**Hand-over after visit: wafer tweezers for a sensor laboratory**

The customer moves single silicon wafers by hand between raised, open-fronted trays, a microscope and a prober. Their present tools scratch devices and let static through. They want wafer handling tweezers, 1,000 a year.

**Wafers (SEMI M1)**
- 76.2 x 0.38, 100 x 0.525, 125 x 0.625 and 150 x 0.675 mm. The largest has a 57.5 mm flat.
- On the front, only the outer 5 mm may be touched.
- On the back, only the outer 10 mm can be reached, with 1.5 mm free beneath it over a width of 25 mm.

**In the hand**
- The jaws must open to at least 4 mm.
- Working the empty jaws must take no more than 3 N at the grips.
- Picking, carrying level and releasing the largest wafer must never need more than 20 N from the hand.
- Gloved fingertips stay at least 40 mm from the wafer's rim.
- Mass is at most 22 g.
- A startled hand can squeeze with 50 N. The tool must not stay bent.
- Expected life is 100,000 picks.

**Surroundings**
- Cleanroom air, with wafers up to 100 °C.
- Wiped with isopropanol and deionised water. Nothing may trap liquid or shed particles.
- Not magnetic, because some of the sensors are.
- Resistance from grip to jaw is 10^6 to 10^9 ohms, so that charge drains slowly through the operator's glove and wrist strap.
- It is stored in their existing case, 145 x 25 x 20 mm inside.

**Price**
- Works cost is to be 30 euros or less, with first-year tooling included. They will replace a damaged tool, not repair it.

## Design

**What a wafer held by its edge asks for**

The largest wafer sets the load. It weighs π × 75² × 0.675 mm³ × 2.33 mg/mm³ = 28 g, or 0.27 N, and I may hold it only at the rim. If the back is supported about 7.5 mm in, the wafer's centre overhangs by 67.5 mm. The front contact, some 5.3 mm behind that support, must press down with 0.273 × 67.5 / 5.3 = 3.5 N. So the jaws need a broad support reaching well under the wafer, and a contact on top that stays close to the rim.

The first choice is whether the spring opens or closes the jaws. A self-closing tool would carry the wafer without effort. But with a jaw 96 mm and a grip 38 mm from the hinge, overcoming 3.5 N at the jaw takes 3.5 × 96 / 38 = 8.8 N before anything opens, and the brief allows 3 N. I choose normally open tweezers, and accept that relaxing the hand releases the wafer.

**One sheet that is both spring and handle**

The tool is two arms, joined flat at the heel, with no pivot and no separate spring. A single folded strip would save the joint, but a fold skewed by 0.2° turns one arm by 0.4° and would put its jaw 0.9 mm sideways at 130 mm. Two arms can be lined up at both heel and head in a jig.

Length follows from the gloves and the case. At 130 mm, with the pinch 61 to 68 mm from the heel's end, and a fingertip that reaches 8 mm past its centre, the gloves stay 122 − 68 − 8 = 46 mm from the rim.

The arm must bend easily near the heel and hardly at all further forward. I compare sheets for a jaw travel of 2.6 mm an arm, pinched at 61 mm:

- Plain 1.5 mm sheet takes about 13 N, and 1.0 mm takes 3.9 N. Both fail.
- Plain 0.8 mm sheet closes at about 2 N. To be as strong as a 4 mm neck in 1.5 mm sheet, its neck would have to be 4 × (1.5/0.8)² = 14 mm wide, broader than the grip.

So I start from 1.5 mm sheet and grind the spring thinner. It tapers from 1.0 mm at the end of the heel to 0.6 mm at 30 mm, then thickens to the full 1.5 mm by 45 mm. The leaf is 7.7 mm wide at its waist, the grip 8.9 mm and the neck 4.0 mm. I estimate 1.6 to 1.9 N to close the empty jaws. The leaf then sees 1.6 × 38 / (7.8 × 0.6² / 6) = 130 MPa. Sheet of 2 mm would add about 4 g and break the mass limit.

The steel must be non-magnetic, so the hardenable martensitic grades are out. I take 316L, which gets its strength from cold rolling, and order it quarter hard with a yield of 515 MPa. Annealed sheet would not survive the 50 N squeeze.

Each arm is set outward by 4.5° where the heel ends, then bowed back by 3.0° at the grip and 2.7° at the neck. With the offsets of the two jaws, worked out below, this leaves a gap of 5.3 mm. Each jaw splays by 0.3° at rest. The fingertips touch first, and the arms bow under load until both jaws lie flat on the wafer, by my estimate at 12 to 14 N.

**Getting under the wafer, and stopping there**

The lower jaw is a paddle 19.5 mm wide and 0.6 mm thick. It is stepped outward by 3.6 mm, which makes it the lowest part of the tool, so the arm behind it stays clear of the tray. The convex front edge is bevelled on both faces to a 0.05 mm land at its middle, 0.1 mm below the seat. Coated, this land is about 0.15 mm thick and slips under the wafer's rounded rim.

Something must stop the rim, or the upper jaw could land on devices. Separate stop pins would add pieces and crevices. Instead I lance two tongues, 5 mm wide, from the step and bend them upright. They stand 2.7 mm above the seat, and their 10 mm pitch squares a wafer held by its flat. A bend ending on the seat would lift a thin wafer on its radius, so each bend dips about 0.35 mm below the seat. The windows left behind are 1.3 mm long in plan and let liquid drain.

The upper jaw could be a second plate. I prefer six fingers, 1.5 mm wide at a pitch of 3.6 mm, because they touch less than half the area and let liquid drain between them. They are cranked inward by 5.3 mm. That is deeper than the paddle's step, so the feet reach the wafer while the grips are still more than 4 mm apart where they are pinched. The flat soles land between 2 and 4.4 mm in from the stops.

**The surface**

Bare steel would discharge a wafer far too quickly. Screwed-on tips of dissipative plastic would add cost, and crevices that trap liquid. A static-dissipative powder coat, 50 µm thick, covers the whole tool instead. Outer edges are rounded to 0.2 mm so that the coat holds on them. Its cure at 180 to 200 °C does not soften the steel.

**Making 1,000 a year**

The cost aim decides the blanks. Blanking dies for two outlines would have to be paid off over 1,000 arms of each kind a year, so both are laser cut, fingers included. The outlines are the same as far as the head.

Heels, leaves and heads are ground while flat, by at most 0.45 mm a face and equally on both faces, so the blanks stay straight. Slopes replace steps. Leaf thickness needs a tolerance of about 0.03 mm, since stiffness follows its cube. Simple hand-fed press tools then bend each arm, and the paddle's lip is ground last. Nothing is bought in except sheet and powder.

**Putting it together**

The arms are tumbled, washed and laid heel to heel in a jig that also lines up the heads. Two 3.5 mm spot welds, 3.5 and 14 mm from the heel's end, join the 18 mm lap. The welds are dressed flush, the tool is polished, and the opening and soles are trued by hand. It is then washed and coated with the jaws open. Last come the gauging of the opening (± 0.5 mm) and of the soles (level within 0.05 mm), and a resistance test.

**Check against the brief**

- *Wafer sizes:* met. The jaws close from 5.3 mm to nothing.
- *Front contact within 5 mm:* not shown. It is 4.4 mm as drawn, with the rim on the stops, but ISO 2768-m allows each arm ± 0.5 mm at this length, which makes 5.4 mm at worst. The distance from stops to fingertips needs a closer tolerance of its own, and gauging.
- *Back reach, 10 mm:* met, about 8 mm.
- *Room beneath, 1.5 x 25 mm:* met. The stops' bends are lowest, about 1.1 mm under the wafer with coat, and the paddle is 19.6 mm wide.
- *Opening of 4 mm:* met, 5.2 mm coated and 4.7 mm at the low limit.
- *Empty jaws, 3 N:* 1.6 to 1.9 N estimated; to be tested.
- *Level wafer, 20 N:* 12 to 14 N estimated; to be tested.
- *Fingertips 40 mm clear:* met, about 46 mm.
- *Mass of 22 g:* met. About 2,430 mm³ of steel at 8 mg/mm³ is 19.4 g, or roughly 20 g coated.
- *50 N squeeze:* to be tested. I estimate up to 18 N at the wafer. The leaf then sees most at 27 mm, (50 × 41 − 18 × 97) / (7.9 × 0.7² / 6) = 470 MPa, and the neck most at 91 mm, 18 × 33 / (4.2 × 1.5² / 6) = 380 MPa, against 515 MPa. Each newton less at the wafer would add 150 MPa to the leaf, so the margin is thin, and the arms nearly meet. Only 0.3 N less brings the leaf to yield. Before release, its stress must be worked out for the worst pinch and leaf thickness; if it is too high, the grips need a stop between them, which isn't in the model yet.
- *100,000 picks:* to be tested. The leaf cycles between zero and about 180 MPa.
- *100 °C:* met; the coat is good for 120 °C.
- *Cleaning:* to be tested. The windows drain, and the coat closes the narrow root between the arms. Coated samples must also show that it withstands isopropanol and sheds no particles where rims rub it.
- *Non-magnetic:* to be tested. 316L serves it, but cold work and welds can leave it faintly magnetic.
- *Resistance:* to be tested on every tool.
- *Case:* met, about 130 x 20 x 13.4 mm.
- *30 euros:* not costed. Laser blanks, two pieces, two welds and one coat serve it, but grinding, hand truing and the press tools must be priced with them.

The soft spring leaves a weakness open. Prising a jaw outward with about 2.5 N bends a leaf for good (515 × 0.468 / 96), and so may a drop. I have to ask the customer whether wiping can pull that hard; if so, the leaf must be wider. A 150 mm wafer needs an estimated 16 to 20 N when turned over and 18 to 22 N on edge, so level carrying is the rule. The cranked fingers would also foul the next wafer in a full cassette at 4.76 mm pitch. A chipped coat means a new tool.

design.py (build123d, millimetres) builds the pieces and their assembly, and ends with product, the parts list, where each made piece names the folder of its shop programs. Its other words: bodies: what moves as one, the first standing still; joins: how the copies of a body hold; after: joints that move first; stops: copies that meet at the end of a range; order: each copy with the way it comes from, and how far; show: about six seconds of the product at work; stands: false if it is held, hung or bolted down; limbs: a latch, tab or flap that bends as part of its piece; carries: the load of its use; yearly: how many are made in a year; spec: the ratings, loads, sizes and flows of such a product; tolerances: datums, sizes and fits that matter, by piece.

FILE: design.py
"""Wafer handling tweezers: two arms, laser cut, taper ground and formed, spot welded at the heel, polished and ESD coated."""
from itertools import pairwise
from math import atan2, cos, degrees, radians, tan

from build123d import *


# Each arm has x from the heel's end to the jaw, and z outward from the heel's inner face.
LENGTH = 130
MATERIAL = "stainless steel 316L"
TEMPER = "quarter hard to ASTM A666, yield 515 MPa"  # ordered cold rolled; the grade's name has no temper
COAT, COAT_UM = "#080808 paint", 50  # gloss black static-dissipative powder
EDGE_R = 0.2  # tumbled, so that the coat covers the edges; left off the sides of stops and windows

# Half the outline that both arms share: x, half width, corner radius
JAW_W = 19.5
OUTLINE = [
    (0, 5, 4.6),  # heel
    (34, 3.7, 220),  # waist of the leaf
    (61, 4.7, 160),  # grip
    (98, 1.5, 50),  # neck
    (111.5, 4.7, 35),  # flare
]
HEAD = (121, JAW_W / 2, 2)

# Along the arm
SET_X, SET_R = 18, 3  # a short bend ends the lap and holds the jaws open; under the coat
GRIP_X, NECK_X, BOW_R = 61, 85, 10  # two more bow the arm; at the jaw their springback cancels that of the set
BOW = [(0, 0), (SET_X, 4.5), (GRIP_X, 1.5), (NECK_X, -1.2), (LENGTH, 0)]  # x, slope of the arm's middle from there on
STOCK, HEEL_T, JAW_T = 1.5, 1, 0.6
LEAF_T = 0.6  # the spring tapers with its bending moment
BLEND_R, CREST_R, RUNOUT_R = 100, 200, 10  # the ground faces and the bows are polished into one sweep
THICKNESS = [  # x, thickness, radius on the inner and on the outer face; both faces are ground alike
    (0, HEEL_T, 0, 0), (SET_X, HEEL_T, SET_R + HEEL_T, SET_R),  # heel
    (30, LEAF_T, BLEND_R, BLEND_R), (34, LEAF_T, BLEND_R, BLEND_R),  # leaf
    (42, STOCK, BLEND_R, BLEND_R), (GRIP_X, STOCK, BOW_R, CREST_R),  # grip
    (NECK_X, STOCK, BOW_R, CREST_R), (107, STOCK, BLEND_R, CREST_R),  # neck
    (117.5, JAW_T, RUNOUT_R, RUNOUT_R),  # head
]
JAW_ANGLE = 0.3  # each jaw's splay at rest, so that they lie flat on a wafer under a pinch of 14 N

# Paddle: takes the back of a SEMI M1 wafer, up to 150 x 0.675
STEP_X, STEP_ANGLE, STEP_H = 119.3, 60, 3.6
STEP_RADII = (1, 1)  # inside the bends, at the head and at the paddle
PADDLE_HEAD = [(STEP_X, 8.9, 2), (120.2, JAW_W / 2, 1)]  # the flare runs on down the step
PADDLE_FRONT = [(LENGTH - 1.5, JAW_W / 2, 1), (LENGTH, 5, 25)]
LIP_T, LIP_ANGLE = 0.05, 7  # land and lower bevel; coated, the lip passes under a wafer's rounded rim
LEAD_H, LEAD_ANGLE = 0.1, 15  # upper bevel, from the land up to the seat
WINDOW_X, WINDOW_W, WINDOW_PITCH = 120.2, 5, 10  # left in the step by the two stops
STOP_X = 122.1  # upright faces that stop the wafer's rim, lanced from the step
RELIEF_L, RELIEF_ANGLE = 1.5, 25  # each stop's bend dips below the seat, so that the rim can't ride on it

# Fingers: press on the rim of the wafer's front
FINGERS, FINGER_W, FINGER_END = 6, 1.5, 126.7
FINGER_PITCH = (JAW_W - FINGER_W) / (FINGERS - 1)
SLOT_W, SLOT_H, SLOT_R = FINGER_PITCH - FINGER_W, 2.5, 1
CRANK_X, CRANK_ANGLE, CRANK_H = 122.4, -80, 5.3
CRANK_RADII = (1.8, JAW_T)  # inside the bends, at the head and at the feet

FLEX_X = 30  # each arm swings about the middle of its leaf
REST_ANGLE = 3.2


def heading(angle):
    return Vector(1, 0).rotate(Axis.Z, angle)


def slope(a, b):
    return degrees(atan2(b.Y - a.Y, b.X - a.X))


def toward(start, angle, x):
    """In the side view, the point at x on the line that leaves start at an angle."""
    return Vector(x, start.Y + (x - start.X) * tan(radians(angle)))


def on_arm(x, out=0):
    """In the side view, the point at x that lies so far out from the middle of the arm's thickness."""
    rise = sum((min(x, end) - min(x, start)) * tan(radians(angle)) for (start, angle), (end, _) in pairwise(BOW))
    return Vector(x, HEEL_T / 2 + rise + out)


def jaw(x, angle, height, end):
    """The inner face of a jaw that is offset at x: head, knee, ankle and toe."""
    head, knee = on_arm(THICKNESS[-1][0], -JAW_T / 2), on_arm(x, -JAW_T / 2)
    ankle = toward(knee, angle, x + height / tan(radians(abs(angle))))
    return [head, knee, ankle, toward(ankle, JAW_ANGLE, end)]


def bends(points, radii):
    """Each bend of a jaw: its corner, its inside radius, the angle that leads into it and the angle that it turns by."""
    return [(b, r, slope(a, b), slope(b, c) - slope(a, b)) for a, b, c, r in zip(points, points[1:], points[2:], radii)]


def flat_length(points, radii, k=0.4):
    """How long a stretch of a jaw is before it is bent."""
    length = sum((b - a).length for a, b in pairwise(points))
    for _, r, _, turn in bends(points, radii):
        length += radians(abs(turn)) * (r + k * JAW_T) - 2 * (r + JAW_T * (turn > 0)) * tan(radians(abs(turn) / 2))
    return length


def jaw_faces(points, radii, past):
    """The corners (point, radius) of a jaw's inner and outer face, from its first bend on past its end."""
    inner, outer = [], []
    for corner, r, angle, turn in bends(points, radii):
        mitre = heading(angle + turn / 2 + 90) * JAW_T / cos(radians(turn / 2))
        inner.append((corner, r + JAW_T * (turn > 0)))
        outer.append((corner + mitre, r + JAW_T * (turn < 0)))
    end = points[-1] + heading(JAW_ANGLE) * past
    return [*inner, (end, 0)], [*outer, (end + heading(JAW_ANGLE + 90) * JAW_T, 0)]


def arm_faces(points, radii):
    """The same for a whole arm, run on past both ends of its outline."""
    inner, outer = jaw_faces(points, radii, past=1)
    rows = [(-1, HEEL_T, 0, 0), *THICKNESS[1:]]
    return ([(on_arm(x, -t / 2), r) for x, t, r, _ in rows] + inner,
            [(on_arm(x, t / 2), r) for x, t, _, r in rows] + outer)


def rounded(corners):
    """A face with its own radius at each corner."""
    with BuildSketch() as shape:
        with BuildLine():
            FilletPolyline(*[point for point, _ in corners], radius=[r for _, r in corners], close=True)
        make_face()
    return shape.sketch


def mirrored(half):
    """An outline from the corners of its one half."""
    return rounded([((x, -y), r) for x, y, r in half] + [((x, y), r) for x, y, r in half[::-1]])


PADDLE = jaw(STEP_X, STEP_ANGLE, STEP_H, LENGTH)
FINGER = jaw(CRANK_X, CRANK_ANGLE, CRANK_H, FINGER_END)
LIP, FINGERTIP = PADDLE[-1], FINGER[-1]
LAND_Z = LIP.Y + LEAD_H
STOP_PLANES = [Plane.XZ.offset(side * WINDOW_PITCH / 2) for side in (-1, 1)]
# The edge of each window, on the step's inner and outer face
SHEAR = [toward(PADDLE[1], STEP_ANGLE, WINDOW_X) + heading(STEP_ANGLE + 90) * t for t in (0, JAW_T)]


def stop_faces(top_r=EDGE_R):
    """The front and back of a stop, from its top into the seat; it is as long as the metal that its window held."""
    root = toward(LIP, JAW_ANGLE, STOP_X + RELIEF_L)
    foot, radii = [toward(root, -RELIEF_ANGLE, STOP_X), root, root + heading(JAW_ANGLE)], (JAW_T, JAW_T)
    top = foot[0] - (0, STEP_H)
    top += (0, flat_length([top, *foot], radii) - flat_length([SHEAR[0], PADDLE[2], foot[-1]], STEP_RADII[1:]))
    front, back = jaw_faces([top, *foot], radii, past=0)
    return [(top, top_r), *front], [(top - (JAW_T, 0), top_r), *back]


def arm(points, radii, front):
    """The side view, cut to the outline, with rounded edges."""
    inner, outer = arm_faces(points, radii)
    with BuildPart() as body:
        with BuildSketch(Plane.XZ):
            add(rounded(inner + outer[::-1]))
        extrude(amount=JAW_W, both=True)
        with BuildSketch():
            add(mirrored(OUTLINE + front))
        extrude(amount=JAW_W, both=True, mode=Mode.INTERSECT)
        rim = body.faces().filter_by(lambda face: abs(face.normal_at().Z) < 0.01)
        fillet(rim.edges().filter_by(Axis.Z, reverse=True), EDGE_R)
    return body.part


def make_paddle_arm():
    front, back = stop_faces()
    root, across_step, across_seat = front[-1][0], heading(STEP_ANGLE + 90), heading(JAW_ANGLE + 90)
    with BuildPart() as body:
        add(arm(PADDLE, STEP_RADII, PADDLE_HEAD + PADDLE_FRONT))
        with BuildSketch(*STOP_PLANES):  # windows
            Polygon(SHEAR[0] + across_step, SHEAR[0] - across_step, root - across_seat, root + across_seat,
                    PADDLE[2] + across_step + across_seat, align=None)
        extrude(amount=WINDOW_W / 2, both=True, mode=Mode.SUBTRACT)
        fillet([edge for corner in SHEAR for edge in body.edges().filter_by(Axis.Y)
                if abs(edge.center().X - corner.X) < 0.001], EDGE_R)
        with BuildSketch(*STOP_PLANES):  # stops
            add(rounded(front + back[::-1]))
        extrude(amount=WINDOW_W / 2, both=True)
        split(bisect_by=Plane((LENGTH, 0, LAND_Z + LIP_T)).rotated((0, LIP_ANGLE, 0)), keep=Keep.BOTTOM)
        with BuildSketch(Plane((LENGTH, 0, LAND_Z)).rotated((0, -LEAD_ANGLE, 0))):
            Rectangle(STOCK, JAW_W)
        extrude(amount=-JAW_T, mode=Mode.SUBTRACT)
    return body.part


def slots():
    """The room between the fingers."""
    with BuildPart() as room:
        with BuildSketch(Plane.YZ.offset(CRANK_X)):
            with Locations((0, FINGERTIP.Y)), GridLocations(FINGER_PITCH, 0, FINGERS - 1, 1):
                RectangleRounded(SLOT_W, 2 * SLOT_H, SLOT_R)
        extrude(amount=FINGER_END - CRANK_X + JAW_T)
    return room.part


def make_finger_arm():
    with BuildPart() as body:
        add(arm(FINGER, CRANK_RADII, [HEAD, (FINGER_END, JAW_W / 2, 0)]))
        room = add(slots(), mode=Mode.SUBTRACT)
        fillet(body.edges().filter_by(lambda edge: room.distance_to(edge @ 0.5) < 0.001), EDGE_R)
    return body.part


# The arms lie face to face on the welded faces of their heels.
REST_H = on_arm(GRIP_X, STOCK / 2).rotate(Axis.Z, -REST_ANGLE).Y
UPPER = Pos(LENGTH, 0, REST_H) * Rot(0, REST_ANGLE, 180)
LOWER = UPPER * Rot(180, 0, 0)
FLEX = Pos(FLEX_X, 0, on_arm(FLEX_X).Y)
GAP = FINGERTIP.Y + toward(LIP, JAW_ANGLE, FINGER_END).Y
CLOSE = round(degrees(GAP / 2 / (FINGER_END - FLEX_X)), 2)  # each arm's swing until the empty jaws meet

if __name__ == "__main__":
    assembly = Compound(children=[
        LOWER * make_paddle_arm(),  # Paddle arm-1
        UPPER * make_finger_arm(),  # Finger arm-1
    ])

product = {
    "name": "Wafer handling tweezers",
    "yearly": 1000,  # one jaw size and finish of a special tool, made in small lots
    "pieces": {"Paddle arm": {"folder": "paddle_arm", "material": MATERIAL, "temper": TEMPER, "finish": COAT},
               "Finger arm": {"folder": "finger_arm", "material": MATERIAL, "temper": TEMPER, "finish": COAT}},
    "bodies": {"tweezers": ["Paddle arm-1", "Finger arm-1"]},
    # Two spot welds, 3.5 across, 3.5 and 14 from the heel's end, dressed flush; a jig lines up heels and heads
    "joins": [["Finger arm-1", "Paddle arm-1", "weld"]],
    "limbs": [{"name": name, "of": copy, "box": [[FLEX_X, -JAW_W, -JAW_W], [LENGTH + 1, JAW_W, JAW_W]],
               "at": (place * FLEX).position, "axis": place.y_axis.direction, "range": [0, CLOSE], "after": after}
              for name, copy, place, after in (("paddle", "Paddle arm-1", LOWER, {}),
                                               ("fingers", "Finger arm-1", UPPER, {"paddle": CLOSE}))],
    "stops": [{"joint": "fingers", "at": CLOSE, "between": ["fingers", "paddle"]}],
    # The welded pair is polished, trued, coated and gauged: opening GAP within 0.5, all soles on a dummy wafer within 0.05.
    "order": [{"put": ["Paddle arm-1"]}, {"put": ["Finger arm-1"], "from": [0, 0, 1], "travel": 20}],
    "show": [{"move": {"paddle": swing, "fingers": swing}, "seconds": 1.5} for swing in (CLOSE, 0, CLOSE, 0)],
    "stands": False,  # held in the hand
    "carries": [{"on": ["Paddle arm-1"], "newtons": 0.3}],  # one 150 wafer, whose middle overhangs the lip by 67
    "tolerances": {name: {"general": "ISO 2768-mK", "features": [
        {"at": [SET_X / 2, 0, HEEL_T], "place": 0.03, "ra": 0.8}]}  # heel and leaf are ground in one holding
        for name in ("Paddle arm", "Finger arm")},
    "spec": {"size": [LENGTH, JAW_W, None], "grams": 20, "wafer": 150, "range_c": [5, 120],
             "loads": [{"joint": "fingers", "newtons": 50}],  # a hard pinch on both grips; 14 holds a wafer
             "mates": [["Paddle arm-1", "wafer 150"]]},  # paddle and soles grip only its rim
}
